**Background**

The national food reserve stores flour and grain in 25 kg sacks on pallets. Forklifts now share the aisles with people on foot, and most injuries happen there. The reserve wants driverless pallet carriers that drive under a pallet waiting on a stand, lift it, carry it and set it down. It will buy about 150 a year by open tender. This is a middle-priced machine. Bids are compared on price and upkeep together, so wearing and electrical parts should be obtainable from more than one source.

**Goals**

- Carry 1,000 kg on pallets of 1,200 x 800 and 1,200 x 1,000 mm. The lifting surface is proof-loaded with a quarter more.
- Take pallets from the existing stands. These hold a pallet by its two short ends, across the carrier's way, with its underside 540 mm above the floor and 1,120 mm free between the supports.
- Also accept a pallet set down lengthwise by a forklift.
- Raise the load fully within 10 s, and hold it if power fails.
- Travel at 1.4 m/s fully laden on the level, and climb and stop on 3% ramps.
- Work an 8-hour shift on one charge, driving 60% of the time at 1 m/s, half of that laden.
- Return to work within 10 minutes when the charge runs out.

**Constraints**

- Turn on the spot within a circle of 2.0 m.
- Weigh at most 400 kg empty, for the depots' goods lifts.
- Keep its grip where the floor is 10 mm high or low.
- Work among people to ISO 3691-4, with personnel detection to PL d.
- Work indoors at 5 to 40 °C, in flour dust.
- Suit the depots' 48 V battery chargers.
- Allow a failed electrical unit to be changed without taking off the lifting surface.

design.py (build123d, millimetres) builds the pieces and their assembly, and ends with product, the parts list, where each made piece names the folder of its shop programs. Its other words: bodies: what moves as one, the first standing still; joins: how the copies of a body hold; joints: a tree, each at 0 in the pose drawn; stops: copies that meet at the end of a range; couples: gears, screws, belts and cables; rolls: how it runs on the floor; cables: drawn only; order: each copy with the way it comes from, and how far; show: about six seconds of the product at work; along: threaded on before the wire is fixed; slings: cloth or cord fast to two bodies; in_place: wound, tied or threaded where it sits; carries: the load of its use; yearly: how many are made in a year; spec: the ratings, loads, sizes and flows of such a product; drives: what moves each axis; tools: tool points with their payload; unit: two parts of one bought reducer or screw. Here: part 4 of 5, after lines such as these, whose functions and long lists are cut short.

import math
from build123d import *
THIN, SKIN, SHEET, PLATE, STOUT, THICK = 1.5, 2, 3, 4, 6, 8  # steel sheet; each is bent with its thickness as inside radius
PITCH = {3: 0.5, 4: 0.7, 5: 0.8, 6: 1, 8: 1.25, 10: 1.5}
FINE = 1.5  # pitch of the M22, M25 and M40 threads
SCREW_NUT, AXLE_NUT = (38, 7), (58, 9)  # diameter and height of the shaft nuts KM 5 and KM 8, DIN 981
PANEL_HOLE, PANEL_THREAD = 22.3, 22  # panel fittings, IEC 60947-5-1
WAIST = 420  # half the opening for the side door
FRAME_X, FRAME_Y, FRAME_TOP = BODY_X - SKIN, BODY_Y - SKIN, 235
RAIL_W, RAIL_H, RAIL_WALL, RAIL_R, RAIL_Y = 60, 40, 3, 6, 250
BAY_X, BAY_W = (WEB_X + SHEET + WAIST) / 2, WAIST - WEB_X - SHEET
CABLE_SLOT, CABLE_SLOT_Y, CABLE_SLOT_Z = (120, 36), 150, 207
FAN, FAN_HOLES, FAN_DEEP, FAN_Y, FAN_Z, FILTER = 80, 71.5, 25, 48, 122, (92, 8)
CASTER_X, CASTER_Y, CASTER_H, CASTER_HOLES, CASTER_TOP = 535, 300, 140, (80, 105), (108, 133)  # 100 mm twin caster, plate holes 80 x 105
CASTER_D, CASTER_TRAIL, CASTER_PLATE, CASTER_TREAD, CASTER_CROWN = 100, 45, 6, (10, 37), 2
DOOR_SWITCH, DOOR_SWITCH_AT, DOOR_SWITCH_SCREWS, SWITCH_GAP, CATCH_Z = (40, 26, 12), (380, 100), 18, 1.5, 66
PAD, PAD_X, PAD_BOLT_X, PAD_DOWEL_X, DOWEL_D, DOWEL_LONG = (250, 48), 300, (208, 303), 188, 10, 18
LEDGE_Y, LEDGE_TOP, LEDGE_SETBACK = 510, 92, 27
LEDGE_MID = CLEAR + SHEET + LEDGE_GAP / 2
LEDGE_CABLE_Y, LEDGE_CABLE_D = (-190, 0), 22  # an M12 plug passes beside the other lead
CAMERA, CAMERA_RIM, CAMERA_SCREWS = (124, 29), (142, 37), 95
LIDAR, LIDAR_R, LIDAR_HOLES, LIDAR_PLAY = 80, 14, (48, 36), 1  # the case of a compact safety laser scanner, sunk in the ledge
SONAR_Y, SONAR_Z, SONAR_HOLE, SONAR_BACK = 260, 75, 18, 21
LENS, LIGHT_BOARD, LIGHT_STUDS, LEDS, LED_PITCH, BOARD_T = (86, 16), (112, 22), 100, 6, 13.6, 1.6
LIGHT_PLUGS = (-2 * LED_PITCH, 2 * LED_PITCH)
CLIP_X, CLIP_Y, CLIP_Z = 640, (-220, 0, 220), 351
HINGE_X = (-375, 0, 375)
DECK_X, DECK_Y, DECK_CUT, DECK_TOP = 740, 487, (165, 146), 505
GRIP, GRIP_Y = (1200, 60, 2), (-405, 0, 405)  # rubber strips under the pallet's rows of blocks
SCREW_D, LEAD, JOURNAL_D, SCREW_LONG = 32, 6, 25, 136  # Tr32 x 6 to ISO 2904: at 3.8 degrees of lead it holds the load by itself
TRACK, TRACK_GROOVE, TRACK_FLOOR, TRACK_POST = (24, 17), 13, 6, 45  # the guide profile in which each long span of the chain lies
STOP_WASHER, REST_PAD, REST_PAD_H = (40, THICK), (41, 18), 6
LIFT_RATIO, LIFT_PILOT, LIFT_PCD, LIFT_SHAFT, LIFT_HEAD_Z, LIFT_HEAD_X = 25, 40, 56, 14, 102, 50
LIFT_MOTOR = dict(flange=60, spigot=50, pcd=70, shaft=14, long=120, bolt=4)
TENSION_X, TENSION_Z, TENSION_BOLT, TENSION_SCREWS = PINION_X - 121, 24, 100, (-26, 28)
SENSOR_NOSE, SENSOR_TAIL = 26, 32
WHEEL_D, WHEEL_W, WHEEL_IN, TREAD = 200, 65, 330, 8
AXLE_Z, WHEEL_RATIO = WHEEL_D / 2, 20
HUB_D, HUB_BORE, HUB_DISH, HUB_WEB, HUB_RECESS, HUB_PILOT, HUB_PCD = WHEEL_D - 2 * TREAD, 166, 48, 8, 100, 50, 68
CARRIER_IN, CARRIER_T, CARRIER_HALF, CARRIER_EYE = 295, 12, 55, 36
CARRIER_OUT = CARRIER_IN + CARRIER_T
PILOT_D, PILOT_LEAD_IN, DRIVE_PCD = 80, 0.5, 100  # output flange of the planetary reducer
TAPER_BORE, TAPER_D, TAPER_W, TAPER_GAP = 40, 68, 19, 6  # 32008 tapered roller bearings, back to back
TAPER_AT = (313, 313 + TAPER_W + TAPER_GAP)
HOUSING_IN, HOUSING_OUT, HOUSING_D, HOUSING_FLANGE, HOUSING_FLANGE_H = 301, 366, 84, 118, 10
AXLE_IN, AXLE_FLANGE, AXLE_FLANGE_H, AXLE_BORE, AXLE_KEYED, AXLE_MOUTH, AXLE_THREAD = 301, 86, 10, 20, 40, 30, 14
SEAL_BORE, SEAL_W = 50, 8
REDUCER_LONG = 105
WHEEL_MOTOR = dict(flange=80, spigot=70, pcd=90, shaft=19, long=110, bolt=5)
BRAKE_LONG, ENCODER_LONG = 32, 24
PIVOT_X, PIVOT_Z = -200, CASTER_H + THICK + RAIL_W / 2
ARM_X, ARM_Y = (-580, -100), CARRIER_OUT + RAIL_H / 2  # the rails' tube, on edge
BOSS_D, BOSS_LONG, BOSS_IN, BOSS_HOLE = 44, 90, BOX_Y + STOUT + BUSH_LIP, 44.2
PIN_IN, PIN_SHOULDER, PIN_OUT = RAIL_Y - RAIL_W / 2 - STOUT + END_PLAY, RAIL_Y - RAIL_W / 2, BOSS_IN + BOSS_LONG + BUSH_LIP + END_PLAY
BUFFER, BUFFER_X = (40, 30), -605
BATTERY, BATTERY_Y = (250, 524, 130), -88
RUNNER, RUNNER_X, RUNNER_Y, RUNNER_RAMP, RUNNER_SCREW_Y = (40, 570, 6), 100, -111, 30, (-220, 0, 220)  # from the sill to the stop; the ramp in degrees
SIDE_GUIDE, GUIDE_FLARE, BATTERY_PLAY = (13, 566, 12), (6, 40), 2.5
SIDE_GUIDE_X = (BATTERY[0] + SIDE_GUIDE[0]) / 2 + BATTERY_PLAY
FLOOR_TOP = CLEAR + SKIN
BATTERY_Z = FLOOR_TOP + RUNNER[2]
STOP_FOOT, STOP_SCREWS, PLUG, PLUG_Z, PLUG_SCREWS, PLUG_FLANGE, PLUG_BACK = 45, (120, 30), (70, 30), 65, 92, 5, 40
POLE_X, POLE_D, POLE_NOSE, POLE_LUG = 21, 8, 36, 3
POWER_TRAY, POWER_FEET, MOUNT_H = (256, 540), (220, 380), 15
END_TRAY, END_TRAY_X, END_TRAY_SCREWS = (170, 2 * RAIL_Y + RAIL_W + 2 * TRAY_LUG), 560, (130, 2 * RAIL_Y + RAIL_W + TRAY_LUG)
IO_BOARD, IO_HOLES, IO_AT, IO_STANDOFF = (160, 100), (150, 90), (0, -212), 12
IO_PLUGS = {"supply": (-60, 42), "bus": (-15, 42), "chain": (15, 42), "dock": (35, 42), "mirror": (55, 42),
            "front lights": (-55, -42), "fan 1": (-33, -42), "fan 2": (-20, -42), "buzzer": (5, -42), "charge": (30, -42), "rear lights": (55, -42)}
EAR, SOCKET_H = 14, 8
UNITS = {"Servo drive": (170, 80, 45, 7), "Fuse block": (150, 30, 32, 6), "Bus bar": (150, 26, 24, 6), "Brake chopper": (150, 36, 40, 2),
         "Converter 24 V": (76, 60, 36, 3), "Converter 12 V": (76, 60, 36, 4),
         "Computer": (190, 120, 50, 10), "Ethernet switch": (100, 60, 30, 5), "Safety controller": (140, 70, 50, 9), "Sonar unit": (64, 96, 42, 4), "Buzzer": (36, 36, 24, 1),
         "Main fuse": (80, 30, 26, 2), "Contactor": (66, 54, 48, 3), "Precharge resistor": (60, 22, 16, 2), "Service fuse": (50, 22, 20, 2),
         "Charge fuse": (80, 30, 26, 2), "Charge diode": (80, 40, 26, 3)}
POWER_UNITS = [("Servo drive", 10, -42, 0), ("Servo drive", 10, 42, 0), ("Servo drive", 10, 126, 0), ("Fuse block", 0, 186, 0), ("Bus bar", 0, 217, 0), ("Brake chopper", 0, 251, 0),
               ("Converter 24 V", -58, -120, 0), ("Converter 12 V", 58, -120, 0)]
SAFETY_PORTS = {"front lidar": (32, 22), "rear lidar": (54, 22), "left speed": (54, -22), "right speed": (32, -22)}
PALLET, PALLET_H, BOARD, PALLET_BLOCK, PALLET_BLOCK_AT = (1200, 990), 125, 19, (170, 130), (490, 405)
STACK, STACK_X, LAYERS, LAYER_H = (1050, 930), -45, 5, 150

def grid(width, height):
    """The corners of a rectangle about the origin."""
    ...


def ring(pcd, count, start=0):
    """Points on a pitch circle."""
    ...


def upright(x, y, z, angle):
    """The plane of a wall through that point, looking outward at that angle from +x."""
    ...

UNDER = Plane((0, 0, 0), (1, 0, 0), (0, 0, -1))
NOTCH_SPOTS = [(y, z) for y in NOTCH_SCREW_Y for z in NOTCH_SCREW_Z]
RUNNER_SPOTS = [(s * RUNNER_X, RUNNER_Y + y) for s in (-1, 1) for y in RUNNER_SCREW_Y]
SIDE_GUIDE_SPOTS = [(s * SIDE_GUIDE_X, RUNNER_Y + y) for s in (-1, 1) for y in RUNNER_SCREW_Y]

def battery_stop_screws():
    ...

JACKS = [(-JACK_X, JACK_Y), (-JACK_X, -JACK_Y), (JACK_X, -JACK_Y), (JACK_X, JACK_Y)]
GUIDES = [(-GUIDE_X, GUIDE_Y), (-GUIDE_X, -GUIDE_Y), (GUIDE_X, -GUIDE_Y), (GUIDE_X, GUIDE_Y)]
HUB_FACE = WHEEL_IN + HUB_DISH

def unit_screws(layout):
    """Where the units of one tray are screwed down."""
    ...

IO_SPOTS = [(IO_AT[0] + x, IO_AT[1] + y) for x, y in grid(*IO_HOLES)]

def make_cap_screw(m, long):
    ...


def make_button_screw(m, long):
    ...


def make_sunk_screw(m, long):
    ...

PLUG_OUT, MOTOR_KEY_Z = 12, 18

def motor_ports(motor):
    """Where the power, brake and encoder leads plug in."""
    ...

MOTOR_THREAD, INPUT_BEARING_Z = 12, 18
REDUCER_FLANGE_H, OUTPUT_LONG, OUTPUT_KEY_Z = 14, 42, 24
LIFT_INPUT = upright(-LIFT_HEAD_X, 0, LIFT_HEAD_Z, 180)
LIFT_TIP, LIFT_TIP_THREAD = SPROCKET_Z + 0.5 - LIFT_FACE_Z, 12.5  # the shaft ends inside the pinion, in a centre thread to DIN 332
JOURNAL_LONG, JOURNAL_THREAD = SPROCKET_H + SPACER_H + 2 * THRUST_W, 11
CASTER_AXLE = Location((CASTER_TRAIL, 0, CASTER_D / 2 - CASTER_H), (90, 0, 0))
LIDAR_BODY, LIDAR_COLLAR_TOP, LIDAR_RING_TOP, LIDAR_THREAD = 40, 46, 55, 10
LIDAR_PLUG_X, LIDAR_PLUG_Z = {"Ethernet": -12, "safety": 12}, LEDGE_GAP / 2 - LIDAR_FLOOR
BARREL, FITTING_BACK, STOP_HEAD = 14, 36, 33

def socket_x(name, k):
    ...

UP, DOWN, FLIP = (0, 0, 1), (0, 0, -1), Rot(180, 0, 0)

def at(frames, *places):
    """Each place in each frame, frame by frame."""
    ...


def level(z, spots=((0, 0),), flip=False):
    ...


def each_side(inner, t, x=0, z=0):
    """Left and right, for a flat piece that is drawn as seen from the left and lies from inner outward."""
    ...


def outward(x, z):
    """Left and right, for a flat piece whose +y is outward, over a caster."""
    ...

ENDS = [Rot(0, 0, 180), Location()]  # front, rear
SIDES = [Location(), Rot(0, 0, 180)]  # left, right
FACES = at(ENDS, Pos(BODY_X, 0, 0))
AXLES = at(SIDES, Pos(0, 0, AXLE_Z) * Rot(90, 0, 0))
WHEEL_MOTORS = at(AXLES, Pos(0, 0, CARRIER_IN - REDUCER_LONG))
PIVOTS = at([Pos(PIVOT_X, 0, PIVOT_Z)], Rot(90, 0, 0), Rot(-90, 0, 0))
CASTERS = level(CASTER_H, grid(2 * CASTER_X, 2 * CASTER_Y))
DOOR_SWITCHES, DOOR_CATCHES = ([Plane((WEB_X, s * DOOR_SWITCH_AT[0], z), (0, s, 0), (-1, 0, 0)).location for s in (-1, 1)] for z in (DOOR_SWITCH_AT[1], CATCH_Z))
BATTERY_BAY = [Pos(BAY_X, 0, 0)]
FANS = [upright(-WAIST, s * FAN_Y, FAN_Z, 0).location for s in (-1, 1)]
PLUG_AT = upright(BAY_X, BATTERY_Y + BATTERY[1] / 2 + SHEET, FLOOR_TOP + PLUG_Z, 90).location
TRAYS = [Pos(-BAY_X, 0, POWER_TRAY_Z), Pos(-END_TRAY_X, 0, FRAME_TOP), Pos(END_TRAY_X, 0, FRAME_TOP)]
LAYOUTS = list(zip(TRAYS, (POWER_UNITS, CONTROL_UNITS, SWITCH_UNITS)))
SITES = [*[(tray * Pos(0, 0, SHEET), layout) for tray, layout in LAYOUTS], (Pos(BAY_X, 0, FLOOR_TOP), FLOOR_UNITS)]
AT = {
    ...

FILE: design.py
    # rockers, wheel drives and casters
    "Carrier": each_side(CARRIER_IN, CARRIER_T, z=AXLE_Z),
    "Rocker arm": level(PIVOT_Z, [(PIVOT_X, -ARM_Y), (PIVOT_X, ARM_Y)]),
    "Pivot boss": at(PIVOTS, *level(BOSS_IN)),
    "Rocker foot": outward(-CASTER_X, CASTER_H),
    "Pivot bush": at(PIVOTS, *level(BOSS_IN, flip=True), *level(BOSS_IN + BOSS_LONG)),
    "Pivot pin": at(PIVOTS, *level(PIN_IN)),
    "Pivot washer": at(PIVOTS, *level(PIN_OUT), *level(PIN_SHOULDER - STOUT, flip=True)),

    "Pivot screw": at(PIVOTS, *level(PIN_OUT + STOP_WASHER[1]), *level(PIN_SHOULDER - STOUT - STOP_WASHER[1], flip=True)),
    "Buffer": level(CASTER_H + THICK, [(BUFFER_X, -RAIL_Y), (BUFFER_X, RAIL_Y)]),
    "Notch plate": [upright(-WAIST - PLATE, 0, 0, 180).location, upright(-WAIST - 2 * PLATE, 0, 0, 0).location],
    "Notch screw": [upright(-WAIST, s * y, z, 0).location for s in (-1, 1) for y, z in NOTCH_SPOTS],
    "Axle housing": at(AXLES, *level(CARRIER_OUT)),
    "Taper cone": at(AXLES, *level(TAPER_AT[0]), *level(TAPER_AT[1] + TAPER_W, flip=True)),
    "Taper cup": at(AXLES, *level(TAPER_AT[0]), *level(TAPER_AT[1] + TAPER_W, flip=True)),
    "Shaft seal": at(AXLES, *level(HOUSING_OUT - SEAL_W)),
    "Axle": at(AXLES, *level(AXLE_IN)),
    "Axle lock nut": at(AXLES, *level(TAPER_AT[0], flip=True)),
    "Hub cap": at(AXLES, *level(HUB_FACE + HUB_WEB)),
    "Wheel hub": at(AXLES, *level(WHEEL_IN)),
    "Tyre": at(AXLES, *level(WHEEL_IN)),
    "Wheel screw": at(AXLES, *level(HUB_FACE + HUB_WEB, ring(HUB_PCD, 6, 30))),
    "Housing screw": at(AXLES, *level(CARRIER_OUT + HOUSING_FLANGE_H, ring(DRIVE_PCD, 4, 45))),
    "Wheel reducer": at(AXLES, *level(CARRIER_IN)),
    "Wheel reducer output": at(AXLES, *level(CARRIER_IN)),
    "Wheel reducer input": WHEEL_MOTORS,
    "Axle key": at(AXLES, *level(CARRIER_IN + OUTPUT_KEY_Z)),
    "Wheel stator": WHEEL_MOTORS,
    "Wheel rotor": WHEEL_MOTORS,
    "Wheel motor key": at(WHEEL_MOTORS, *level(MOTOR_KEY_Z)),
    "Wheel brake": at(WHEEL_MOTORS, *level(-WHEEL_MOTOR["long"])),
    "Wheel encoder": at(WHEEL_MOTORS, *level(-WHEEL_MOTOR["long"] - BRAKE_LONG)),
    "Wheel motor screw": at(WHEEL_MOTORS, *level(-8, ring(WHEEL_MOTOR["pcd"], 4, 45), True)),
    "Caster plate": CASTERS,
    "Caster fork": CASTERS,
    "Caster wheels": at(CASTERS, CASTER_AXLE, CASTER_AXLE * FLIP),
    "Caster screw": at(CASTERS, *level(-CASTER_PLATE, grid(*CASTER_HOLES), True)),
    # electrics
    "Runner": level(FLOOR_TOP, [(BAY_X + s * RUNNER_X, RUNNER_Y) for s in (-1, 1)]),
    "Runner screw": at(BATTERY_BAY, *level(BATTERY_Z, RUNNER_SPOTS)),
    "Battery guide": at([Pos(BAY_X, RUNNER_Y, FLOOR_TOP)], *at(SIDES, Pos(-SIDE_GUIDE_X, 0, 0))),
    "Battery guide screw": at(BATTERY_BAY, *level(FLOOR_TOP + SIDE_GUIDE[2], SIDE_GUIDE_SPOTS)),
    "Battery": [Pos(BAY_X, BATTERY_Y, BATTERY_Z)],
    "Battery stop": [Pos(BAY_X, BATTERY_Y + BATTERY[1] / 2, FLOOR_TOP) * Rot(0, 0, -90)],
    "Battery latch": [Pos(BAY_X, BATTERY_Y - BATTERY[1] / 2, FLOOR_TOP) * Rot(0, 0, 90)],
    "Thumb screw": at(BATTERY_BAY, *level(FLOOR_TOP + SHEET, battery_stop_screws()[:2])),
    "Battery stop screw": at(BATTERY_BAY, *level(FLOOR_TOP + SHEET, battery_stop_screws()[2:])),
    "Battery socket": [PLUG_AT],
    "Battery pole": at([PLUG_AT], *level(0, [(-POLE_X, 0), (POLE_X, 0)])),
    "Plug nut": at([PLUG_AT], *level(-SHEET, [(s * PLUG_SCREWS / 2, 0) for s in (-1, 1)], True)),
    "Plug screw": at([PLUG_AT], *level(PLUG_FLANGE, [(s * PLUG_SCREWS / 2, 0) for s in (-1, 1)])),
    "Fan": FANS,
    "Fan screw": at(FANS, *level(FAN_DEEP, grid(FAN_HOLES, FAN_HOLES))),
    "Fan filter": at(FANS, *level(-PLATE, flip=True)),
    "Rubber mount": at(TRAYS[:1], *level(-MOUNT_H, grid(*POWER_FEET))),
    "Power tray": TRAYS[:1],
    "Control tray": TRAYS[1:2],
    "Switch tray": TRAYS[2:],
    "Tray screw": at(TRAYS[:1], *level(SHEET, grid(*POWER_FEET))) + at(TRAYS[1:], *level(SHEET, grid(*END_TRAY_SCREWS))),
    "Tray nut": [p for tray, layout in LAYOUTS for p in at([tray], *level(0, unit_screws(layout), True))],
    "Unit screw": [p for site, layout in (SITES[0], SITES[3]) for p in at([site], *level(SHEET, unit_screws(layout)))],
    "Knurled screw": [p for site, layout in SITES[1:3] for p in at([site], *level(SHEET, unit_screws(layout)))],
    **{name: [site * Pos(x, y, 0) * Rot(0, 0, angle) for site, layout in SITES for unit, x, y, angle in layout if unit == name] for name in UNITS},
    "Standoff": at(TRAYS[:1], *level(0, IO_SPOTS)),
    "IO board": at(TRAYS[:1], Pos(*IO_AT, IO_STANDOFF)),
    "Board screw": at(TRAYS[:1], *level(IO_STANDOFF + BOARD_T, IO_SPOTS)),
    # the load
    "Pallet": level(DECK_TOP + GRIP[2]),
    "Sacks": [Pos(STACK_X, 0, DECK_TOP + GRIP[2] + PALLET_H)],
}


def placed(name, piece):
    return [place * piece for place in AT[name]]


# Each of these is bought with a locking patch to DIN 267-28, which is left undrawn; screws that fingers turn have none
SCREWS = {
    "Ledge screw": ("ISO4762", 8, 16), "Isolator screw": ("ISO4762", 4, 12), "Door switch screw": ("ISO4762", 4, 16), "Camera screw": ("ISO4762", 4, 8),
    "Charge screw": ("ISO4762", 6, 16), "Post screw": ("ISO4762", 6, 40), "Base screw": ("ISO4762", 8, 16), "Pinion screw": ("ISO4762", 5, 12),
    "Block screw": ("ISO4762", 8, 20), "Flange screw": ("ISO4762", 6, 25), "Stop screw": ("ISO4762", 10, 25), "Pivot screw": ("ISO4762", 10, 25),
    "Bridge screw": ("ISO4762", 8, 12), "Lift reducer screw": ("ISO4762", 5, 12), "Lift motor screw": ("ISO4762", 4, 16), "Lug screw": ("ISO4762", 6, 12),
    "Wheel screw": ("ISO4762", 8, 16), "Housing screw": ("ISO4762", 8, 35), "Wheel motor screw": ("ISO4762", 5, 16),
    "Caster screw": ("ISO4762", 10, 16), "Plug screw": ("ISO4762", 5, 10), "Fan screw": ("ISO4762", 4, 30), "Unit screw": ("ISO4762", 4, 10),
    "Board screw": ("ISO4762", 3, 8),
    "Cover screw": ("ISO7380", 6, 10), "Belt screw": ("ISO7380", 6, 10), "Bracket screw": ("ISO7380", 6, 16), "Panel screw": ("ISO7380", 4, 8),
    "Deck screw": ("ISO7380", 8, 20), "Yoke screw": ("ISO7380", 5, 12), "Top screw": ("ISO7380", 6, 10), "Header screw": ("ISO7380", 6, 10),
    "Door screw": ("ISO7380", 4, 12), "Hinge screw": ("ISO7380", 4, 12), "Zigzag screw": ("ISO7380", 6, 10), "Rim screw": ("ISO7380", 6, 10),
    "Cap screw": ("ISO7380", 5, 12), "Battery stop screw": ("ISO7380", 6, 10), "Tray screw": ("ISO7380", 6, 10), "Notch screw": ("ISO7380", 6, 8),
    "Side cover screw": ("ISO7380", 5, 8), "Lidar plate screw": ("ISO7380", 4, 6),
    "Lidar screw": ("ISO10642", 3, 12), "Runner screw": ("ISO10642", 5, 12), "Battery guide screw": ("ISO10642", 4, 16), "Guide screw": ("ISO10642", 6, 20),
    "Chain guide screw": ("ISO10642", 5, 16), "Hatch screw": ("ISO10642", 4, 10),
}


def screw(name):
    standard, m, long = SCREWS[name]
    return {"ISO4762": make_cap_screw, "ISO7380": make_button_screw, "ISO10642": make_sunk_screw}[standard](m, long)


# ================================================================ what each piece is made of, or bought as
BLACK, YELLOW, ZINC = "#2b2c30 paint", "#e6ad05 paint", "zinc steel"
STEEL, ALUMINIUM = "mild steel S235", "aluminium 6061-T6"
MADE = [
    (STEEL, BLACK, ["Rail", "Front bulkhead", "Bulkhead", "Front web", "Web", "End plate", "Tray floor", "Battery floor", "Caster shelf", "Caster leg", "Lift pad", "Tray lug", "Top angle",
                    "Jack pad", "Ledge sole", "Ledge wall", "Ledge web", "Camera box", "Ledge nose", "Ledge gusset", "Ledge cheek", "Ledge lip", "Ledge top", "Lidar plate", "End cover",
                    "Belt bracket", "Pan", "Neck", "Side collar", "End collar", "Side rim", "End rim", "Deck plate", "Long rib", "Cross rib", "Deck seat",
                    "Motor hatch frame", "Switch hatch frame", "Motor hatch", "Switch hatch"]),
    ("structural steel S355", BLACK, ["Hanger", "Pivot lug", "Carrier", "Rocker arm", "Pivot boss", "Rocker foot"]),
    (STEEL, YELLOW, ["Belt floor", "Pod wall A", "Pod wall B", "Sill", "Panel frame", "Control panel", "Charge panel", "Belt top", "Header", "Door"]),
    (STEEL, ZINC, ["Lift base", "Bearing cap", "Stop washer", "Motor bridge", "Tension lug", "Sensor post", "Battery stop", "Battery latch", "Notch plate", "Yoke"]),
    ("aluminium 5052-H32", YELLOW, ["Zigzag"]),
    ("aluminium 5052-H32", "aluminium", ["Power tray", "Control tray", "Switch tray", "Side cover"]),
    (ALUMINIUM, "aluminium", ["Nut tube", "Guide housing"]),
    (ALUMINIUM, "#3a3b40 paint", ["Lidar base", "Post", "Wheel hub"]),
    ("steel C45", "blackened steel", ["Bearing block", "Spacer", "Axle housing", "Axle"]),
    ("hardened shaft steel", "steel", ["Guide post", "Pivot pin"]),
    ("rubber NBR", "black rubber", ["Rest pad"]),
    ("TPU", "#1e1e20 plastic", ["Tyre"]),
    ("acetal (POM)", "white plastic", ["Runner", "Battery guide"]),
    ("PC", "#6cf0a4 plastic", ["Lens"]),
    ("FR4", "green plastic", ["Light board", "IO board"]),
]


def thread(male, d, pitch, start, end):
    return {"male": male, "d": d, "pitch": pitch, "from": list(start), "to": list(end)}


def threads_at(plane, spots, m, deep):
    """The tapped holes of a bought unit."""
    return [thread(False, m, PITCH[m], plane.from_local_coords((x, y, 0)), plane.from_local_coords((x, y, -deep))) for x, y in spots]


def bought(name, material, finish, grams, threads=None, **more):
    return {"bought": name, "material": material, "finish": finish, "grams": grams, **({"threads": threads} if threads else {}), **more}


BARREL_THREAD = [thread(True, PANEL_THREAD, FINE, (0, 0, 0), (0, 0, -BARREL))]
PANEL_NUT = bought("panel nut M22 x 1.5", "brass", "nickel", 9, [thread(False, PANEL_THREAD, FINE, (0, 0, 0), (0, 0, 6))])
WHEEL_SERVO = "brushless servo motor 48 V 1 kW, 3.2 N m at 3000 rpm, 80 flange, with 24 V brake of 4 N m and safety encoder"
LIFT_SERVO = "brushless servo motor 48 V 600 W, 1.91 N m at 3000 rpm, 60 flange, with 24 V brake of 2 N m and absolute encoder"
WHEEL_GEAR, LIFT_GEAR = "planetary reducer 20:1, two stages, size 80, 120 N m", "right-angle planetary reducer 25:1, size 60, 45 N m"
LEAD_SCREW, CASTER = "rolled lead screw Tr32 x 6 with bronze flange nut", "twin-wheel swivel castor, crowned 100 mm polyurethane wheels, 500 kg"
SPHERICAL = "spherical washer and conical seat DIN 6319 C and D for M16"
THRUST, TAPER = "angular contact ball bearing 7205-B-2RS, 25 x 52 x 15", "tapered roller bearing 32008, 40 x 68 x 19"
LIDAR_UNIT = "safety laser scanner 80 x 80, IEC 61496 type 3, PL d, 270 degrees, protective field 5 m, 32 field sets, two OSSDs, 24 V 6 W, Ethernet"
CAMERA_UNIT = "stereo depth camera, USB 5 V 3.5 W"
STOP_UNIT, HINGE_UNIT = "emergency stop button 22 mm, two NC contacts, 24 V lamp", "friction torque hinge 46 x 46, 2.8 N m"
CHARGE_UNIT, PLUG_UNIT, DARK = "charging contact block 60 V 40 A", "blind-mate battery socket 60 V 120 A with CAN pins", "#1c1c1f plastic"
BOUGHT = {
    **{name: {"bought": f"{standard} M{m}x{long}", "finish": "stainless steel" if standard == "ISO7380" else ZINC} for name, (standard, m, long) in SCREWS.items()},
    **{name: {"bought": "CLINCH M6"} for name in ("Belt nut", "Post nut", "Charge nut", "Zigzag nut", "Front bulkhead nut", "Bulkhead nut", "End plate nut", "Angle nut",
                                                    "Tray floor nut", "Battery floor nut", "Side collar nut", "End collar nut")},
    **{name: {"bought": "CLINCH M5"} for name in ("Runner nut", "Plug nut", "Lip nut")},
    **{name: {"bought": "CLINCH M4"} for name in ("Door nut", "Tray nut", "Frame nut", "Isolator nut", "Floor nut")},
    **{name: bought("self-clinching nut M8", "steel", ZINC, 4, [thread(False, 8, PITCH[8], (0, 0, 5.5), (0, 0, -0.9))]) for name in ("Ledge nut", "Lug nut")},
    "Ledge shim": bought("shim DIN 988 10 x 16 x 1", "steel", "steel", 1),
    "Panel screw": {"bought": "ISO7380 M4x8", "finish": YELLOW},
    "Lidar plate screw": {"bought": "ISO7380 M4x6", "finish": "blackened steel"},
    **{name: PANEL_NUT for name in ("Stop nut", "Control nut", "Rear panel nut")},
    "Light stud": {"bought": "STUD M3x10", "finish": YELLOW},
    "Light nut": {"bought": "ISO10511 M3"},
    "Standoff": {"bought": f"STANDOFF M3x{IO_STANDOFF}"},
    "Dowel": {"bought": f"ISO2338 {DOWEL_D}x{DOWEL_LONG}"},
    "Tension bolt": {"bought": f"ISO4017 M8x{TENSION_BOLT}"},
    "Tension nut": {"bought": "ISO4032 M8"},
    "Switch nut": {"bought": "ISO4035 M12x1"},
    **{name: bought("flanged plain bush 30 x 34 x 26, steel-backed PTFE", "steel", "bronze", 45) for name in ("Guide bush", "Pivot bush")},
    "Buffer": bought("rubber buffer 40 x 30, M8 stud", "rubber NR", "black rubber", 70, [thread(True, 8, PITCH[8], (0, 0, 0), (0, 0, -20))]),
    "Conical seat": bought(SPHERICAL, "steel", "blackened steel", 19),
    "Spherical washer": bought(SPHERICAL, "steel", "blackened steel", 13),
    "Keeper washer": bought("washer DIN 440 R for M8, 28 x 9 x 3", "steel", ZINC, 13),
    "Pinion washer": bought("shaft end washer 22 x 5.5 x 3", "steel", ZINC, 8),
    "Circlip": bought("circlip DIN 471 20 x 1.2", "spring steel", "blackened steel", 1.3, flexible=True),
    "Guide spacer": bought("hexagon spacer M5 x 45, male and female", "steel", ZINC, 18,
                           [thread(True, 5, PITCH[5], (0, 0, 0), (0, 0, -THICK)), thread(False, 5, PITCH[5], (0, 0, TRACK_POST), (0, 0, TRACK_POST - 12))]),
    "Side chain guide": bought("guide profile for 08B-1 chain, UHMW polyethylene on a steel back, 640 long", "HDPE", "#2f8f4f plastic", 360),
    "End chain guide": bought("guide profile for 08B-1 chain, UHMW polyethylene on a steel back, 390 long", "HDPE", "#2f8f4f plastic", 220),
    "Deck plug": bought("push-in cap for a 14 mm hole", "LDPE", DARK, 1, flexible=True),
    "Grip strip": bought("self-adhesive anti-slip rubber strip 1200 x 60 x 2", "rubber NBR", "black rubber", 170),
    "Short grip strip": bought("self-adhesive anti-slip rubber strip 238 x 60 x 2", "rubber NBR", "black rubber", 34),
    "Door catch": bought("magnetic catch 40 x 26 x 12, 40 N", "PA6", DARK, 35),
    "Fan filter": bought("dust filter for an 80 mm fan, in a frame of ferrite magnet", "ferrite magnet", DARK, 45),
    "Knurled screw": bought("knurled thumb screw M4 x 10 with captive spring washer", "steel", ZINC, 7, [thread(True, 4, PITCH[4], (0, 0, 0), (0, 0, -10))]),
    "Thumb screw": bought("captive panel screw M6, self-clinching, with knurled knob", "steel", ZINC, 40, [thread(True, 6, 1, (0, 0, -SHEET), (0, 0, -10))]),
    "Screw key": bought("parallel key DIN 6885 A 8 x 7 x 18", "steel", "steel", 7),
    **{name: bought("parallel key DIN 6885 A 5 x 5 x 16", "steel", "steel", 3) for name in ("Pinion key", "Lift motor key")},
    "Wheel motor key": bought("parallel key DIN 6885 A 6 x 6 x 20", "steel", "steel", 5),
    "Axle key": bought("parallel key DIN 6885 A 6 x 6 x 28", "steel", "steel", 8),
    "Screw lock nut": bought("shaft nut DIN 981 KM 5, M25 x 1.5, with locking patch", "steel", "blackened steel", 25, [thread(False, JOURNAL_D, FINE, (0, 0, 0), (0, 0, SCREW_NUT[1]))]),
    "Axle lock nut": bought("shaft nut DIN 981 KM 8, M40 x 1.5, with locking patch", "steel", "blackened steel", 85, [thread(False, TAPER_BORE, FINE, (0, 0, 0), (0, 0, AXLE_NUT[1]))]),
    "Thrust inner": bought(THRUST, "steel", "steel", 45),
    "Thrust outer": bought(THRUST, "steel", "steel", 85),
    "Taper cone": bought(TAPER, "steel", "steel", 180),
    "Taper cup": bought(TAPER, "steel", "steel", 95),
    "Shaft seal": bought("radial shaft seal 50 x 68 x 8 NBR", "rubber NBR", "black rubber", 20),
    "Hub cap": bought("push-in cap for a 30 mm bore", "LDPE", DARK, 3, flexible=True),
    "Cable bush": bought(f"slit rubber grommet for a {LEDGE_CABLE_D} mm hole in an 8 mm wall", "rubber EPDM", "black rubber", 4),
    "Grommet": bought("edge grommet strip for 4 mm plate", "rubber EPDM", "black rubber", 8, flexible=True),
    "Web grommet": bought("edge grommet strip for 3 mm plate", "rubber EPDM", "black rubber", 8, flexible=True),
    "Cable clip": bought("self-adhesive cable clip 28 x 28", "PA6", "white plastic", 3),
    "Door switch": bought("inductive safety switch 40 x 26 x 12, 24 V, two channels, 4 mm", "PBT-GF30", "#e8c410 plastic", 40),
    "Lead screw": bought(LEAD_SCREW, "steel", "steel", 1000, [thread(True, JOURNAL_D, FINE, (0, 0, -JOURNAL_LONG + 2), (0, 0, -JOURNAL_LONG - JOURNAL_THREAD))]),
    "Lead nut": bought(LEAD_SCREW, "phosphor bronze", "bronze", 610),
    "Sprocket": bought("sprocket 08B-1, 24 teeth, bore 25 with keyway", "steel", "blackened steel", 520),
    "Pinion": bought("sprocket 08B-1, 20 teeth, bore 14 with keyway", "steel", "blackened steel", 370),
    "Chain": bought("roller chain 08B-1 with oil-filled sintered bushes, 256 links", "steel", "blackened steel", 2240),
    "Wheel stator": bought(WHEEL_SERVO, "aluminium", "black paint", 1900),
    "Wheel rotor": bought(WHEEL_SERVO, "steel", "steel", 900),
    "Wheel brake": bought(WHEEL_SERVO, "steel", "dark grey paint", 750),
    "Wheel encoder": bought(WHEEL_SERVO, "aluminium", "black paint", 200),
    "Lift stator": bought(LIFT_SERVO, "aluminium", "black paint", 1200),
    "Lift rotor": bought(LIFT_SERVO, "steel", "steel", 520),
    "Lift brake": bought(LIFT_SERVO, "steel", "dark grey paint", 420),
    "Lift encoder": bought(LIFT_SERVO, "aluminium", "black paint", 130),
    "Wheel reducer": bought(WHEEL_GEAR, "steel", "grey paint", 2100, threads_at(Plane.XY, ring(DRIVE_PCD, 4, 45), 8, REDUCER_FLANGE_H)
                            + threads_at(UNDER.offset(REDUCER_LONG), ring(WHEEL_MOTOR["pcd"], 4, 45), WHEEL_MOTOR["bolt"], MOTOR_THREAD)),
    "Wheel reducer output": bought(WHEEL_GEAR, "steel", "steel", 850),
    "Wheel reducer input": bought(WHEEL_GEAR, "steel", "steel", 180),
    "Lift reducer": bought(LIFT_GEAR, "steel", "grey paint", 1450, threads_at(UNDER, ring(LIFT_PCD, 4, 45), 5, MOTOR_THREAD)
                           + threads_at(LIFT_INPUT, ring(LIFT_MOTOR["pcd"], 4, 45), LIFT_MOTOR["bolt"], MOTOR_THREAD)),
    "Lift reducer output": bought(LIFT_GEAR, "steel", "steel", 450, threads_at(UNDER.offset(-LIFT_TIP), [(0, 0)], 5, LIFT_TIP_THREAD)),
    "Lift reducer input": bought(LIFT_GEAR, "steel", "steel", 120),
    "Caster plate": bought(CASTER, "steel", ZINC, 1200),
    "Caster fork": bought(CASTER, "steel", "black paint", 1250),
    "Caster wheels": bought(CASTER, "steel", DARK, 650),
    "Bellows": bought("pleated bellows of coated polyester cloth, made to size", "fabric", "#141416 fabric", 1700, flexible=True),
    "Fixed leaf": bought(HINGE_UNIT, "zinc", "black paint", 50),
    "Door leaf": bought(HINGE_UNIT, "zinc", "black paint", 35),
    "Lidar": bought(LIDAR_UNIT, "aluminium", "#77787c paint", 460, threads_at(UNDER, grid(*LIDAR_HOLES), 3, LIDAR_THREAD)),
    "Lidar dome": bought(LIDAR_UNIT, "PC", "#101012 plastic", 40),
    "Camera": bought(CAMERA_UNIT, "aluminium", "#d8dadc paint", 110, threads_at(UNDER.offset(LEDGE_SETBACK), [(s * CAMERA_SCREWS / 2, 0) for s in (-1, 1)], 4, THICK)),
    "Camera glass": bought(CAMERA_UNIT, "glass", "#4a4c50 plastic", 10),
    "Stop button": bought(STOP_UNIT, "PA6", "#d42a22 plastic", 60, BARREL_THREAD),
    "Stop lamp": bought(STOP_UNIT, "PC", "#2fcf72 plastic", 4),
    "Aerial": bought("Wi-Fi stub aerial 2.4 and 5 GHz, panel mounted", "ABS", DARK, 80, BARREL_THREAD),
    "Key switch": bought("key switch 22 mm 24 V 2 A: stop, run, release brakes", "PA6", DARK, 60, BARREL_THREAD),
    "Reset button": bought("push button 22 mm 24 V 2 A", "PA6", DARK, 40, BARREL_THREAD),
    "Service socket": bought("panel socket with screw cap, Ethernet or 24 V", "PA6", DARK, 45, BARREL_THREAD),
    "Isolator": bought("battery isolator switch 60 V 125 A, flange 68 x 68", "PA6", "#c0281e plastic", 200),
    "Charge block": bought(CHARGE_UNIT, "PA6", DARK, 520),
    "Charge pad": bought(CHARGE_UNIT, "brass", "brass", 70),
    "Proximity switch": bought("inductive proximity switch M12, 24 V PNP, 3 mm on all metals", "brass", "nickel", 30, [thread(True, 12, 1, (0, 0, SENSOR_NOSE), (0, 0, -24))]),
    "Battery": bought("LiFePO4 battery 48 V 48 Ah, 150 A peak, with BMS protection and thermistors", "steel", "#39506b paint", 25000),
    "Battery socket": bought(PLUG_UNIT, "PA6", "#c0281e plastic", 110),
    "Battery pole": bought(PLUG_UNIT, "copper", "copper", 40),
    "Fan": bought("fan 80 x 25, 24 V 2 W", "PBT-GF30", DARK, 85),
    "Rubber mount": bought("vibration mount 20 x 15, M6 male and female", "steel", "black rubber", 16,
                           [thread(True, 6, 1, (0, 0, 0), (0, 0, -8)), thread(False, 6, 1, (0, 0, MOUNT_H), (0, 0, MOUNT_H - 9))]),
    "Servo drive": bought("servo drive 48 V, 30 A, 90 A peak, CANopen, safe torque off, safely limited speed, brake output, limit inputs, encoder looped through", "aluminium", "black paint", 650),
    "Bus bar": bought("covered bus bar 150 A, six studs", "brass", "#8a8d90 plastic", 190),
    "Fuse block": bought("covered fuse block 58 V 150 A: a stud, and five fuses of 40 A at most", "PA6", DARK, 280),
    "Brake chopper": bought("brake chopper with resistor, switches at 57 V, 2 kW for 3 s, 100 W steady", "aluminium", "aluminium", 450),
    "Charge fuse": bought("fuse 50 A 58 V in a covered holder", "PA6", DARK, 90),
    "Charge diode": bought("ideal diode module 60 V 50 A, with a 24 V output for charger present", "aluminium", "black paint", 140),
    "Sonar unit": bought("evaluation unit for two ultrasonic safety sensors, PL d, 24 V 4 W, two safe outputs", "aluminium", "#e8c410 plastic", 260),
    "Sonar": bought("ultrasonic safety sensor, 2.5 m, with adhesive flange", "PBT-GF30", "#2b2c30 plastic", 15),
    "Converter 24 V": bought("DC converter 48 V to 24 V 8 A", "aluminium", "aluminium", 260),
    "Converter 12 V": bought("DC converter 48 V to 12 V 10 A", "aluminium", "aluminium", 260),
    "Computer": bought("fanless computer 12 V 60 W with inertial unit, Wi-Fi, CAN and RS-485", "aluminium", "dark grey paint", 1500),
    "Ethernet switch": bought("Ethernet switch 12 V 4 W, five ports", "steel", "#39506b paint", 260),
    "Safety controller": bought("two-channel safety controller PL d, 24 V 6 W, with contactor outputs, watchdog, two safe encoder inputs, OSSD inputs, field outputs and fused 24 V outputs", "PC", "#e8c410 plastic", 380),
    "Buzzer": bought("buzzer 24 V 0.5 W", "ABS", DARK, 25),
    "Main fuse": bought("fuse 80 A 58 V in a covered holder", "PA6", DARK, 90),
    "Service fuse": bought("fuse 10 A 58 V in a covered holder", "PA6", DARK, 30),
    "Contactor": bought("DC contactor 48 V 125 A, 24 V coil, with mirror contact", "PA6", "#d9d9d4 plastic", 380),
    "Precharge resistor": bought("precharge resistor 47 ohm 50 W", "aluminium", "brass", 40),
    "Pallet": bought("block pallet 1200 x 1000", "pine", "pine", 24000, prop=True),
    "Sacks": bought("30 sacks of 25 kg in stretch film", "HDPE", "#e4e2e6 plastic", 750000, prop=True),
}


# ================================================================ copies, joins and steps
def copies(name, k=0, of=1):
    """The names of a piece's copies, or the k-th of so many equal shares of them."""
    count = len(AT[name]) // of
    return [f"{name}-{i + 1}" for i in range(k * count, (k + 1) * count)]


def share(names, k=0, of=1):
    return [copy for name in names for copy in copies(name, k, of)]


def place_of(copy):
    name, _, number = copy.rpartition("-")
    return AT[name][int(number) - 1]


def way_of(place, way):
    return [round(v, 4) + 0.0 for v in (place * Pos(*way)).position - place.position]


def joined(how, name, *others, of=1):
    """Each copy of a piece with each copy of the others that is in the same share."""
    return [[a, b, how] for k in range(of) for a in copies(name, k, of) for b in share(others, k, of)]


def nearest(how, name, other):
    """Each copy of a piece with the copy of the other that stands nearest."""
    return [[a, min(copies(other), key=lambda b: (place_of(a).position - place_of(b).position).length), how] for a in copies(name)]


def put(names, way=UP, travel=60):
    """Steps for copies that don't touch each other; way is in each piece's own coordinates."""
    names, ways = copies(names) if isinstance(names, str) else names, {}
    for copy in names:
        ways.setdefault(tuple(way_of(place_of(copy), way)), []).append(copy)
    return [{"put": same, "from": list(towards), "travel": travel} for towards, same in ways.items()]


def put_unit(names, i, way=UP, travel=60):
    """The i-th copies of the parts of one bought unit, in one step."""
    parts = [f"{name}-{i + 1}" for name in names]
    return [{"put": parts, "from": way_of(place_of(parts[0]), way), "travel": travel}]


def drive_in(names):
    """Steps for screws, each along its own axis."""
    names = copies(names) if isinstance(names, str) else names
    return put(names, UP, SCREWS[names[0].rpartition("-")[0]][2] + 2)


def built(name, steps):
    return [{"group": name, "steps": steps}]


def bring(name, way, travel):
    return [{"put": [f"@{name}"], "from": list(way), "travel": travel}]


# the nuts that are pressed into each sheet while it is still loose
CLINCHED = {"Front bulkhead": ["Front bulkhead nut"], "Bulkhead": ["Bulkhead nut"], "End plate": ["End plate nut"], "Top angle": ["Angle nut"],
            "Tray floor": ["Tray floor nut", "Lip nut"], "Battery floor": ["Battery floor nut", "Runner nut", "Floor nut"], "Battery latch": ["Thumb screw"],
            "Ledge wall": ["Ledge nut"], "Belt floor": ["Belt nut"], "Belt top": ["Post nut"], "Panel frame": ["Frame nut"], "Charge panel": ["Charge nut", "Isolator nut"], "Door": ["Door nut"],
            "Pan": ["Zigzag nut"], "Side collar": ["Side collar nut"], "End collar": ["End collar nut"], "Tension lug": ["Lug nut"], "Battery stop": ["Plug nut"]}


def clinched(sheet, which, way=UP, travel=60):
    """Steps for these copies of a sheet, each with its nuts pressed in first."""
    steps = []
    for k in which:
        copy = f"{sheet}-{k + 1}"
        steps += built(copy.lower(), put([copy]) + put(share(CLINCHED[sheet], k, len(AT[sheet])), travel=12)) + bring(copy.lower(), way_of(place_of(copy), way), travel)
    return steps


def frame_steps():
    return [*clinched("Front bulkhead", [0], travel=400), *clinched("Bulkhead", [0], travel=400), *clinched("Tray floor", [0], travel=400), *clinched("Battery floor", [0], travel=400),
            *put("Front web", travel=400), *put("Web", travel=400), *put("Caster shelf", (1, 0, 0), 300), *put("Caster leg", travel=300), *put("Rail", travel=200),
            *put("Hanger", (0, 1, 0), 250), *put(["Pivot lug-1"], DOWN), *put(["Pivot lug-2"]), *put("Lift pad", travel=200), *put("Tray lug", travel=200),
            *clinched("End plate", (0, 1), (1, 0, 0)), *put("Jack pad", DOWN), *clinched("Top angle", (0, 1))]


def ledge_steps(k):
    mine = lambda name: copies(name, k, 2)
    steps = [*put(mine("Ledge sole")), *clinched("Ledge wall", [k]), *put(mine("Ledge web")), *put(("Camera box", "Ledge nose")[k]), *put(mine("Ledge gusset")), *put(mine("Ledge cheek")),
             *put(mine("Ledge lip")), *put(mine("Ledge top")), *put(mine("Lidar base"), (1, 0, 0), 130), *put_unit(["Lidar", "Lidar dome"], k), *drive_in(mine("Lidar screw")),
             *put(mine("Sonar"))]
    if k == 0:
        steps += put_unit(["Camera", "Camera glass"], 0) + put("Camera screw", travel=90)
    return built(f"ledge {k + 1}", steps) + bring(f"ledge {k + 1}", way_of(ENDS[k], (1, 0, 0)), 300) + put(mine("Ledge shim"), (0, -1, 0)) + drive_in(mine("Ledge screw"))


def from_inside(names, k, inward=-130):
    """Steps for pieces that come in by a belt's open back and go onto their studs."""
    return [{"put": [copy], "path": [way_of(place_of(copy), (0, 0, inward)), way_of(ENDS[k], (-300, 0, 0))]} for copy in names]


def belt_steps(k):
    mine, out = lambda name: copies(name, k, 2), way_of(ENDS[k], (1, 0, 0))
    belt = clinched("Belt floor", [k])
    for i, wall in enumerate(share(["Pod wall A", "Pod wall B"], k, 2)):
        belt += built(wall.lower(), put([wall]) + put(copies("Light stud", 2 * k + i, 4), DOWN)) + bring(wall.lower(), UP, 150)
    belt += [*put(mine("Sill"), travel=150), *clinched("Panel frame", [k], (0, 1, 0), 150), *clinched("Belt top", [k]), *put(mine("Cable clip"), (-1, 0, 0), 300),
             *from_inside(mine("Lens"), k), *from_inside(mine("Light board"), k), *from_inside(mine("Light nut"), k, 130),
             *put_unit(["Stop button", "Stop lamp"], 2 * k), *put_unit(["Stop button", "Stop lamp"], 2 * k + 1), *put(mine("Stop nut"), travel=40),
             *put(mine("Belt bracket"), DOWN), *drive_in(mine("Belt screw"))]
    if k == 0:
        panel = put("Control panel") + put(mine("Aerial") + share(["Key switch", "Reset button", "Service socket"])) + put("Control nut")
    else:
        panel = [*clinched("Charge panel", [0]), *put(mine("Aerial") + copies("Isolator")), *put("Rear panel nut"), *drive_in("Isolator screw"),
                 {"put": share(["Charge block", "Charge pad"]), "from": out, "travel": 60}, *drive_in("Charge screw")]
    return [*put(mine("End cover"), (1, 0, 0), 360), *drive_in(mine("Cover screw")), *put(mine("Lidar plate")), *drive_in(mine("Lidar plate screw")),
            *built(f"belt {k + 1}", belt), *bring(f"belt {k + 1}", out, 360),
            *drive_in(mine("Bracket screw")), *drive_in(mine("Top screw")), *built(f"panel {k + 1}", panel), *bring(f"panel {k + 1}", out, 130), *drive_in(mine("Panel screw"))]


def motor_steps(kind, k):
    motor = put_unit([f"{kind} {part}" for part in ("stator", "rotor", "brake", "encoder")], k) + put([f"{kind} motor key-{k + 1}"], (1, 0, 0), 10)
    name, stators = f"{kind.lower()} motor {k + 1}", AT[f"{kind} stator"]
    return built(name, motor) + bring(name, way_of(stators[k], DOWN), 60) + drive_in(copies(f"{kind} motor screw", k, len(stators)))


def drive_steps(k):
    mine, out = lambda name: copies(name, k, 2), way_of(AXLES[k], UP)
    axle = [*put(mine("Axle housing")), *put_unit(["Taper cup", "Taper cone"], 2 * k + 1, DOWN), *put(mine("Shaft seal")), *put(mine("Axle"), travel=90),
            *put_unit(["Taper cup", "Taper cone"], 2 * k, DOWN), *put(mine("Axle lock nut")), *put(mine("Hub cap"))]
    gearmotor = [*put_unit(["Wheel reducer", "Wheel reducer output", "Wheel reducer input"], k), *put(mine("Axle key"), (1, 0, 0)), *motor_steps("Wheel", k)]
    wheel = put(mine("Wheel hub")) + [{"put": mine("Tyre"), "in_place": "poured"}]  # it is injected round the hub
    inward = [-v for v in out]
    rocker = [*put(mine("Carrier")), {"put": mine("Rocker arm"), "from": out, "travel": 60}, *put(mine("Pivot boss"), travel=100), {"put": mine("Rocker foot"), "from": DOWN, "travel": 60},
              *put(mine("Pivot bush")), *put(mine("Buffer")), *built(f"axle {k + 1}", axle), *bring(f"axle {k + 1}", out, 60),
              *built(f"gearmotor {k + 1}", gearmotor), *bring(f"gearmotor {k + 1}", inward, 80), *drive_in(mine("Housing screw"))]
    (outer_washer, inner_washer), (outer_screw, inner_screw) = mine("Pivot washer"), mine("Pivot screw")
    pin = put(mine("Pivot pin")) + put([outer_washer]) + drive_in([outer_screw])
    return [*built(f"rocker {k + 1}", rocker), *bring(f"rocker {k + 1}", DOWN, 200), *built(f"pin {k + 1}", pin), *bring(f"pin {k + 1}", out, 200), *put([inner_washer]), *drive_in([inner_screw]),
            *put(mine("Notch plate"), (0, -1, 0), 110), *drive_in(mine("Notch screw")), *built(f"wheel {k + 1}", wheel), *bring(f"wheel {k + 1}", out, 100), *drive_in(mine("Wheel screw"))]


def jack_steps(k):
    mine = lambda name: copies(name, k, 4)
    spindle = [*put_unit(["Lead screw", "Lead nut"], k), *put(mine("Nut tube"), travel=160), *drive_in(mine("Flange screw")), *put(mine("Screw key"), (1, 0, 0)),
               *put(mine("Sprocket"), DOWN, 100), *put(mine("Spacer"), DOWN)]
    block = [*put(mine("Bearing block")), *put_unit(["Thrust outer", "Thrust inner"], 2 * k), *put_unit(["Thrust outer", "Thrust inner"], 2 * k + 1), *put(mine("Bearing cap")),
             *drive_in(mine("Cap screw"))]
    plunger = put(mine("Guide post")) + put(mine("Stop washer")) + drive_in(mine("Stop screw"))
    guide = [*put(mine("Guide housing")), *put(mine("Guide bush"), travel=150), *built(f"plunger {k + 1}", plunger), *bring(f"plunger {k + 1}", DOWN, 260)]
    return [*built(f"block {k + 1}", block), *bring(f"block {k + 1}", UP, 260), *drive_in(mine("Block screw")), *built(f"spindle {k + 1}", spindle), *bring(f"spindle {k + 1}", UP, 260),
            *put(mine("Screw lock nut")), *put(mine("Rest pad")), *built(f"guide {k + 1}", guide), *bring(f"guide {k + 1}", UP, 260), *drive_in(mine("Guide screw"))]


def lift_steps():
    """The four nuts are levelled on their screws before the yokes go on."""
    gearmotor = [*put("Motor bridge"), *put_unit(["Lift reducer", "Lift reducer output", "Lift reducer input"], 0), *drive_in("Lift reducer screw"), *put("Pinion key", (1, 0, 0), 10),
                 *put("Pinion", DOWN, 100), *put("Pinion washer"), *drive_in("Pinion screw"), *motor_steps("Lift", 0)]
    sensors = put("Sensor post") + put("Proximity switch") + put("Switch nut")
    lift = [*put("Lift base"), *[step for k in range(4) for step in jack_steps(k)], *clinched("Tension lug", [0]), *built("sensors", sensors), *bring("sensors", UP, 260), *drive_in("Lug screw"),
            *built("lift gearmotor", gearmotor), *bring("lift gearmotor", UP, 260), *drive_in("Bridge screw"),
            *put("Guide spacer"), *put(share(["Side chain guide", "End chain guide"])), *drive_in("Chain guide screw"), {"put": copies("Chain"), "in_place": "threaded"},
            *built("tensioner", put("Tension bolt") + put("Tension nut", DOWN, TENSION_BOLT)), *bring("tensioner", (-1, 0, 0), TENSION_BOLT)]
    return [*put("Dowel"), *built("lift", lift), *bring("lift", UP, 300), *drive_in("Base screw"), *put("Yoke"), *drive_in("Yoke screw"),
            *[step for k in range(4) for step in put_unit(["Conical seat", "Spherical washer"], k)]]


def units_on(k):
    """The copies that stand on the k-th site."""
    names = [unit[0] for _, layout in SITES[:k + 1] for unit in layout]
    return [f"{name}-{names[:i + 1].count(name)}" for i, name in enumerate(names)][-len(SITES[k][1]):]

def tray_steps(k):
    tray, layout = ("Power tray", "Control tray", "Switch tray")[k], LAYOUTS[k][1]
    first = 2 * sum(len(other) for _, other in LAYOUTS[:k])
    mine = lambda name, skip=0: copies(name)[first - skip:first - skip + 2 * len(layout)]
    screws = put(mine("Knurled screw", 2 * len(POWER_UNITS)), travel=12) if k else drive_in(mine("Unit screw"))
    steps = put(tray) + put(mine("Tray nut")) + put(units_on(k)) + screws
    if k == 0:
        steps += put("Standoff", DOWN) + put("IO board") + drive_in("Board screw")
    way_in = bring(tray.lower(), UP, 150) if k else [{"put": ["@power tray"], "path": [[0, 0, 11], [0, -800, 0]]}]
    return built(tray.lower(), steps) + way_in + drive_in(copies("Tray screw", k, 3))


def door_steps(k):
    mine = lambda name: copies(name, k, 2)
    hinges = [step for i in range(len(HINGE_X)) for step in put_unit(["Door leaf", "Fixed leaf"], len(HINGE_X) * k + i, (0, -1, 0))]
    door = clinched("Door", [k]) + hinges + drive_in(mine("Door screw"))
    return built(f"door {k + 1}", door) + bring(f"door {k + 1}", way_of(SIDES[k], (0, -1, 0)), 150) + drive_in(mine("Hinge screw"))


def top_steps():
    pan = [*clinched("Pan", [0]), *clinched("Side collar", (0, 1)), *clinched("End collar", (0, 1)), *put(["Neck-1"], DOWN), *put(["Neck-2"], DOWN), *put("Zigzag", DOWN), *drive_in("Zigzag screw")]
    deck = [*put("Deck plate"), *put("Cross rib", DOWN), *put("Long rib", DOWN), *put("Deck seat", DOWN), *put(share(["Motor hatch frame", "Switch hatch frame"]), DOWN),
            *clinched("Side collar", (2, 3), DOWN), *clinched("End collar", (2, 3), DOWN)]
    return [*put("Post"), *built("pan", pan), *bring("pan", UP, 160), *drive_in("Post screw"), *put("Bellows", travel=130), *built("deck", deck), *bring("deck", UP, 80),
            *put("Keeper washer"), *drive_in("Deck screw"), {"put": copies("Circlip"), "in_place": "opened"}, *put("Deck plug"),
            *put(share(["Motor hatch", "Switch hatch"])), *drive_in("Hatch screw"), *put(share(["Grip strip", "Short grip strip"])),
            *put("Side rim", (0, -1, 0), 160), *put("End rim", (1, 0, 0)), *drive_in("Rim screw")]


def battery_steps():
    stop = clinched("Battery stop", [0]) + [{"put": share(["Battery socket", "Battery pole"]), "from": [0, 1, 0], "travel": 60}] + drive_in("Plug screw")
    return [*put("Runner", (0, -1, 0), 600), *drive_in("Runner screw"), {"put": copies("Battery guide"), "from": [0, -1, 0], "travel": 600}, *drive_in("Battery guide screw"),
            *built("battery stop", stop), *bring("battery stop", UP, 330), *drive_in("Battery stop screw"), *put("Main fuse", (0, 1, 0), 100), *drive_in(copies("Unit screw")[-2:])]


WELDS = [
    *joined("weld", "Rail", "Front bulkhead", "Bulkhead", "Front web", "Web", "End plate"), *joined("weld", "Caster shelf", "Bulkhead"), *nearest("weld", "Caster shelf", "End plate"),
    *nearest("weld", "Caster leg", "Caster shelf"), *nearest("weld", "Caster leg", "Rail"), *nearest("weld", "Lift pad", "Rail"), *nearest("weld", "Tray lug", "Rail"),
    *joined("weld", "Rail", "Hanger", "Pivot lug", of=2), *joined("weld", "Hanger", "Front bulkhead", "Front web", "Web"), *nearest("weld", "Jack pad", "End plate"),
    *joined("weld", "Top angle", "Front bulkhead", "Bulkhead"), *joined("weld", "Tray floor", "Front bulkhead", "Front web"), *joined("weld", "Battery floor", "Bulkhead", "Web"),
    *joined("weld", "Rocker arm", "Carrier", "Pivot boss", "Rocker foot", of=2), *joined("weld", "Carrier", "Pivot boss", of=2),
    *joined("weld", "Ledge sole", "Ledge wall", "Ledge web", "Ledge gusset", "Ledge cheek", of=2), *joined("weld", "Ledge top", "Ledge wall", "Ledge web", "Ledge gusset", "Ledge cheek", of=2),
    *joined("weld", "Ledge web", "Ledge lip", of=2), *[pair for box in ("Camera box", "Ledge nose") for plate in ("Ledge sole", "Ledge top") for pair in nearest("weld", box, plate)],
    *joined("weld", "Belt floor", "Pod wall A", "Pod wall B", "Sill", of=2), *joined("weld", "Belt top", "Pod wall A", "Pod wall B", of=2),
    *joined("weld", "Panel frame", "Belt floor", "Belt top", "Pod wall A", "Pod wall B", of=2),
    *[["Pan-1", copy, "weld"] for copy in share(["Side collar", "End collar"], 0, 2) + copies("Neck")],
    *[["Deck plate-1", copy, "weld"] for copy in share(["Side collar", "End collar"], 1, 2) + share(["Long rib", "Cross rib", "Motor hatch frame", "Switch hatch frame"])],
    *joined("weld", "Long rib", "Cross rib"),
    *[[f"Deck seat-{k + 1}", f"Long rib-{i + (3 if y > 0 else 1)}", "weld"] for k, (x, y) in enumerate(JACKS + GUIDES) for i in (0, 1)],
]
PRESSED = [
    *[pair for sheet, nuts in CLINCHED.items() for nut in nuts for pair in joined("press", nut, sheet, of=len(AT[sheet]))], *joined("press", "Standoff", "Power tray"),
    *[[stud, f"Pod wall {'AB'[k % 2]}-{k // 2 + 1}", "press"] for k in range(4) for stud in copies("Light stud", k, 4)],
    *[[nut, f"{tray} tray-1", "press"] for nut, tray in zip(copies("Tray nut"), [name for name, (_, layout) in zip(("Power", "Control", "Switch"), LAYOUTS) for _ in 2 * layout])],
    *nearest("press", "Dowel", "Lift pad"), *joined("press", "Guide bush", "Guide housing", of=4), *joined("press", "Pivot bush", "Pivot boss", of=2), *joined("press", "Deck plug", "Deck plate"),
    *joined("press", "Taper cup", "Axle housing", of=2), *joined("press", "Taper cone", "Axle", of=2), *joined("press", "Shaft seal", "Axle housing", of=2), *joined("press", "Hub cap", "Axle", of=2),
    # the contacts of these two bought units come moulded in or on floating seats
    *joined("press", "Charge pad", "Charge block"), *joined("press", "Battery pole", "Battery socket"),
]


def point(place, x=0, y=0, z=0):
    return [round(v, 2) + 0.0 for v in (place * Pos(x, y, z)).position]


def hinge(name, on, place, way=UP, **more):
    """A hinge that moves the body of the same name."""
    return {"name": name, "type": "hinge", "on": on, "moves": name, "at": point(place), "axis": way_of(place, way), **more}


HANDS = list(enumerate(("left", "right")))
DOOR_OPEN = 136


# ================================================================ harness
# 48 V power runs through the slots at +y and most signals through those at -y, each cable in a lane of its own.
LANE_0, LANE_PITCH, DROP_X, BEND = 91, 9, 452, 3.5  # cables drop from the end trays at DROP_X, and bend to BEND diameters
RED, BLUE, ORANGE, GREEN, GREY, SAFE, DARK_LEAD = "#c0281e plastic", "#2456a8 plastic", "#e07018 plastic", "#2f8f4f plastic", "#8a8d90 plastic", "#e8c410 plastic", "black rubber"


def out_of(place, far, *moves):
    """The corners of a cable's end: the terminal, so far along its axis, and on by moves that each set the coordinates they name."""
    corners = [place.position, (place * Pos(0, 0, far)).position]
    for move in moves:
        corners.append(Vector(*[move.get(axis, old) for axis, old in zip("xyz", corners[-1])]))
    return corners


def up_from(place, z, *moves):
    return out_of(place, z - place.position.Z, *moves)


def socket(unit, k, z, *moves, off=(0, 0)):
    """From the k-th socket of a unit, up to height z."""
    name = unit.rpartition("-")[0]
    return up_from(place_of(unit) * Pos(socket_x(name, k) + off[0], off[1], UNITS[name][2] + SOCKET_H), z, *moves)


def safety_port(name, z, *moves):
    return up_from(AT["Safety controller"][0] * Pos(*SAFETY_PORTS[name], UNITS["Safety controller"][2] + SOCKET_H), z, *moves)


def io_plug(name, z, *moves):
    return up_from(AT["IO board"][0] * Pos(*IO_PLUGS[name], BOARD_T), z, *moves)


def behind(fitting, far, *moves, off=(0, 0), back=FITTING_BACK):
    return out_of(place_of(fitting) * Pos(*off, -back) * FLIP, far, *moves)


def light_plug(light, k, far, *moves):
    return behind(f"Light board-{light}", far, *moves, off=(LIGHT_PLUGS[k], 0), back=0)


def battery_pole(x, *moves):
    return out_of(PLUG_AT * Pos(x, 0, PLUG_BACK + POLE_LUG * bool(x)), 32, dict(z=160), *moves)


def motor_plug(place, motor, k, far, *moves):
    return out_of(place * Pos(*motor_ports(motor)[k]) * Rot(-90, 0, 0), far, *moves)


# how far each lead leaves its plug straight, stands off the ledge's wall, lies off the middle of the bush, and goes on into the body
LIDAR_LEADS = {"Ethernet": (44, 24, -4, 52), "safety": (30, 34, 3.5, 40)}


def lidar_plug(k, lead, *moves):
    """Round the cut corner of the ledge's wall, along it, and in through its bush beside the other lead."""
    far, along, off, deep = LIDAR_LEADS[lead]
    plug = AT["Lidar"][k] * Pos(LIDAR_PLUG_X[lead], LIDAR / 2 - 2, LIDAR_PLUG_Z) * Rot(-90, 0, 0)
    first = (FACES[k].inverse() * plug * Pos(0, 0, far)).position
    beside = (FACES[k] * Pos(along, first.Y + along - first.X)).position
    inside = (FACES[k] * Pos(-deep, LEDGE_CABLE_Y[0] + off)).position
    return out_of(plug, far, dict(x=beside.X, y=beside.Y), dict(y=inside.Y), dict(x=inside.X), *moves)


def sonar_lead(k, *moves):
    """Along the ledge and in through the middle of its wall."""
    inside = (FACES[k // 2] * Pos(-30, (-1) ** (k + 1) * 4.5, LEDGE_MID)).position
    turn_at = AT["Sonar"][k].position.Y / 4
    return behind(f"Sonar-{k + 1}", 26, dict(y=turn_at), dict(y=inside.Y, z=inside.Z), dict(x=inside.X), dict(z=CABLE_SLOT_Z + 12), *moves, back=SONAR_BACK)


def door_lead(k, *moves, off=0):
    back = FRAME_Y - SWITCH_GAP - DOOR_SWITCH_AT[0] - DOOR_SWITCH[0]
    return out_of(DOOR_SWITCHES[k] * Pos(back, off, DOOR_SWITCH[2] / 2) * Rot(0, -90, 0), 22, *moves)


def to_clips(end, side, off):
    """The move that brings a cable up into the row of clips under a belt's top."""
    return dict(x=end * (CLIP_X + off), y=side * (CLIP_Y[-1] + 50), z=CLIP_Z)


def lane_y(lane):
    return math.copysign(LANE_0 + LANE_PITCH * abs(lane), lane)


def into_lane(corners, lane, d):
    """A cable's end, led on across to its lane and up or down into it."""
    last = corners[-1]
    entry = Vector(max(-DROP_X, min(DROP_X, last.X)), lane_y(lane), CABLE_SLOT_Z)
    over = Vector(entry.X, entry.Y, last.Z)
    return [*corners, *[over] * (min((over - last).length, (entry - over).length) > 2 * BEND * d), *[entry] * ((entry - last).length > 1)]


def cable(d, finish, start, end, lane=0, carried_by=None):
    """Rounds each corner. A cable that starts on a moving body hangs free from its first bend to the end of its second."""
    corners = into_lane(start, lane, d) + into_lane(end, lane, d)[::-1] if lane else start + end[::-1]
    ways = [(b - a).normalized() for a, b in zip(corners, corners[1:])]
    stations = [(corners[0], ways[0])]
    for k, (corner, u, v) in enumerate(zip(corners[1:], ways, ways[1:])):
        bend = math.radians(u.get_angle(v))
        reach = max(BEND * d * math.tan(bend / 2), 1.8 * d)
        crown = corner + (v - u) * (reach / (2 * math.cos(bend / 4)) ** 2)
        stations += [(corner + v * FREE_SPAN, v)] if carried_by and k == 1 else [(corner - u * reach, u), (crown, (u + v).normalized()), (corner + v * reach, v)]
    stations.append((corners[-1], ways[-1]))
    stations = [s for s, after in zip(stations, [*stations[1:], None]) if not after or (after[0] - s[0]).length > 1]
    return {"d": d, "finish": finish, "through": [[carried_by if carried_by and k < 4 else "frame", [round(v, 2) for v in spot], [round(v, 3) for v in way]] for k, (spot, way) in enumerate(stations)]}


FREE_SPAN = 60
DRIVES, CONTACTORS = copies("Servo drive"), copies("Contactor")  # left, right, lift; traction, traction, charge
PLUS, MINUS = "Fuse block-1", "Bus bar-1"
LOFT, CROSS = (324, 332, 340, 348), (146, 155, 164, 173, 182)  # the heights at which cables cross over the end trays and over the power tray
LEFT, RIGHT = (0, -4), (0, 4)  # two leads on one terminal
MOTOR_LEADS = list(enumerate([(12, ORANGE, 42), (5, GREY, 27), (6, GREEN, 14)]))  # motor, brake, encoder, and where each passes the front web
# The heavy leads to the rear panel lie in loops, so that it comes out 130 mm and more; the leads of all other fittings have plugs.
CABLES = [
    # 48 V traction
    cable(8, RED, battery_pole(-POLE_X)[:1], socket("Main fuse-1", 0, FLOOR_TOP + PLUG_Z)),
    cable(8, RED, socket("Main fuse-1", 1, 150), behind("Isolator-1", 40, dict(y=262), dict(x=DROP_X), off=(12, 0)), 12),
    cable(8, RED, behind("Isolator-1", 62, dict(y=280, z=LOFT[3]), dict(x=485), dict(y=95), off=(-12, 0)), socket(CONTACTORS[0], 2, LOFT[3], off=(3, 0))),
    cable(8, RED, socket(CONTACTORS[0], 0, LOFT[0]), socket(CONTACTORS[1], 0, LOFT[0])),
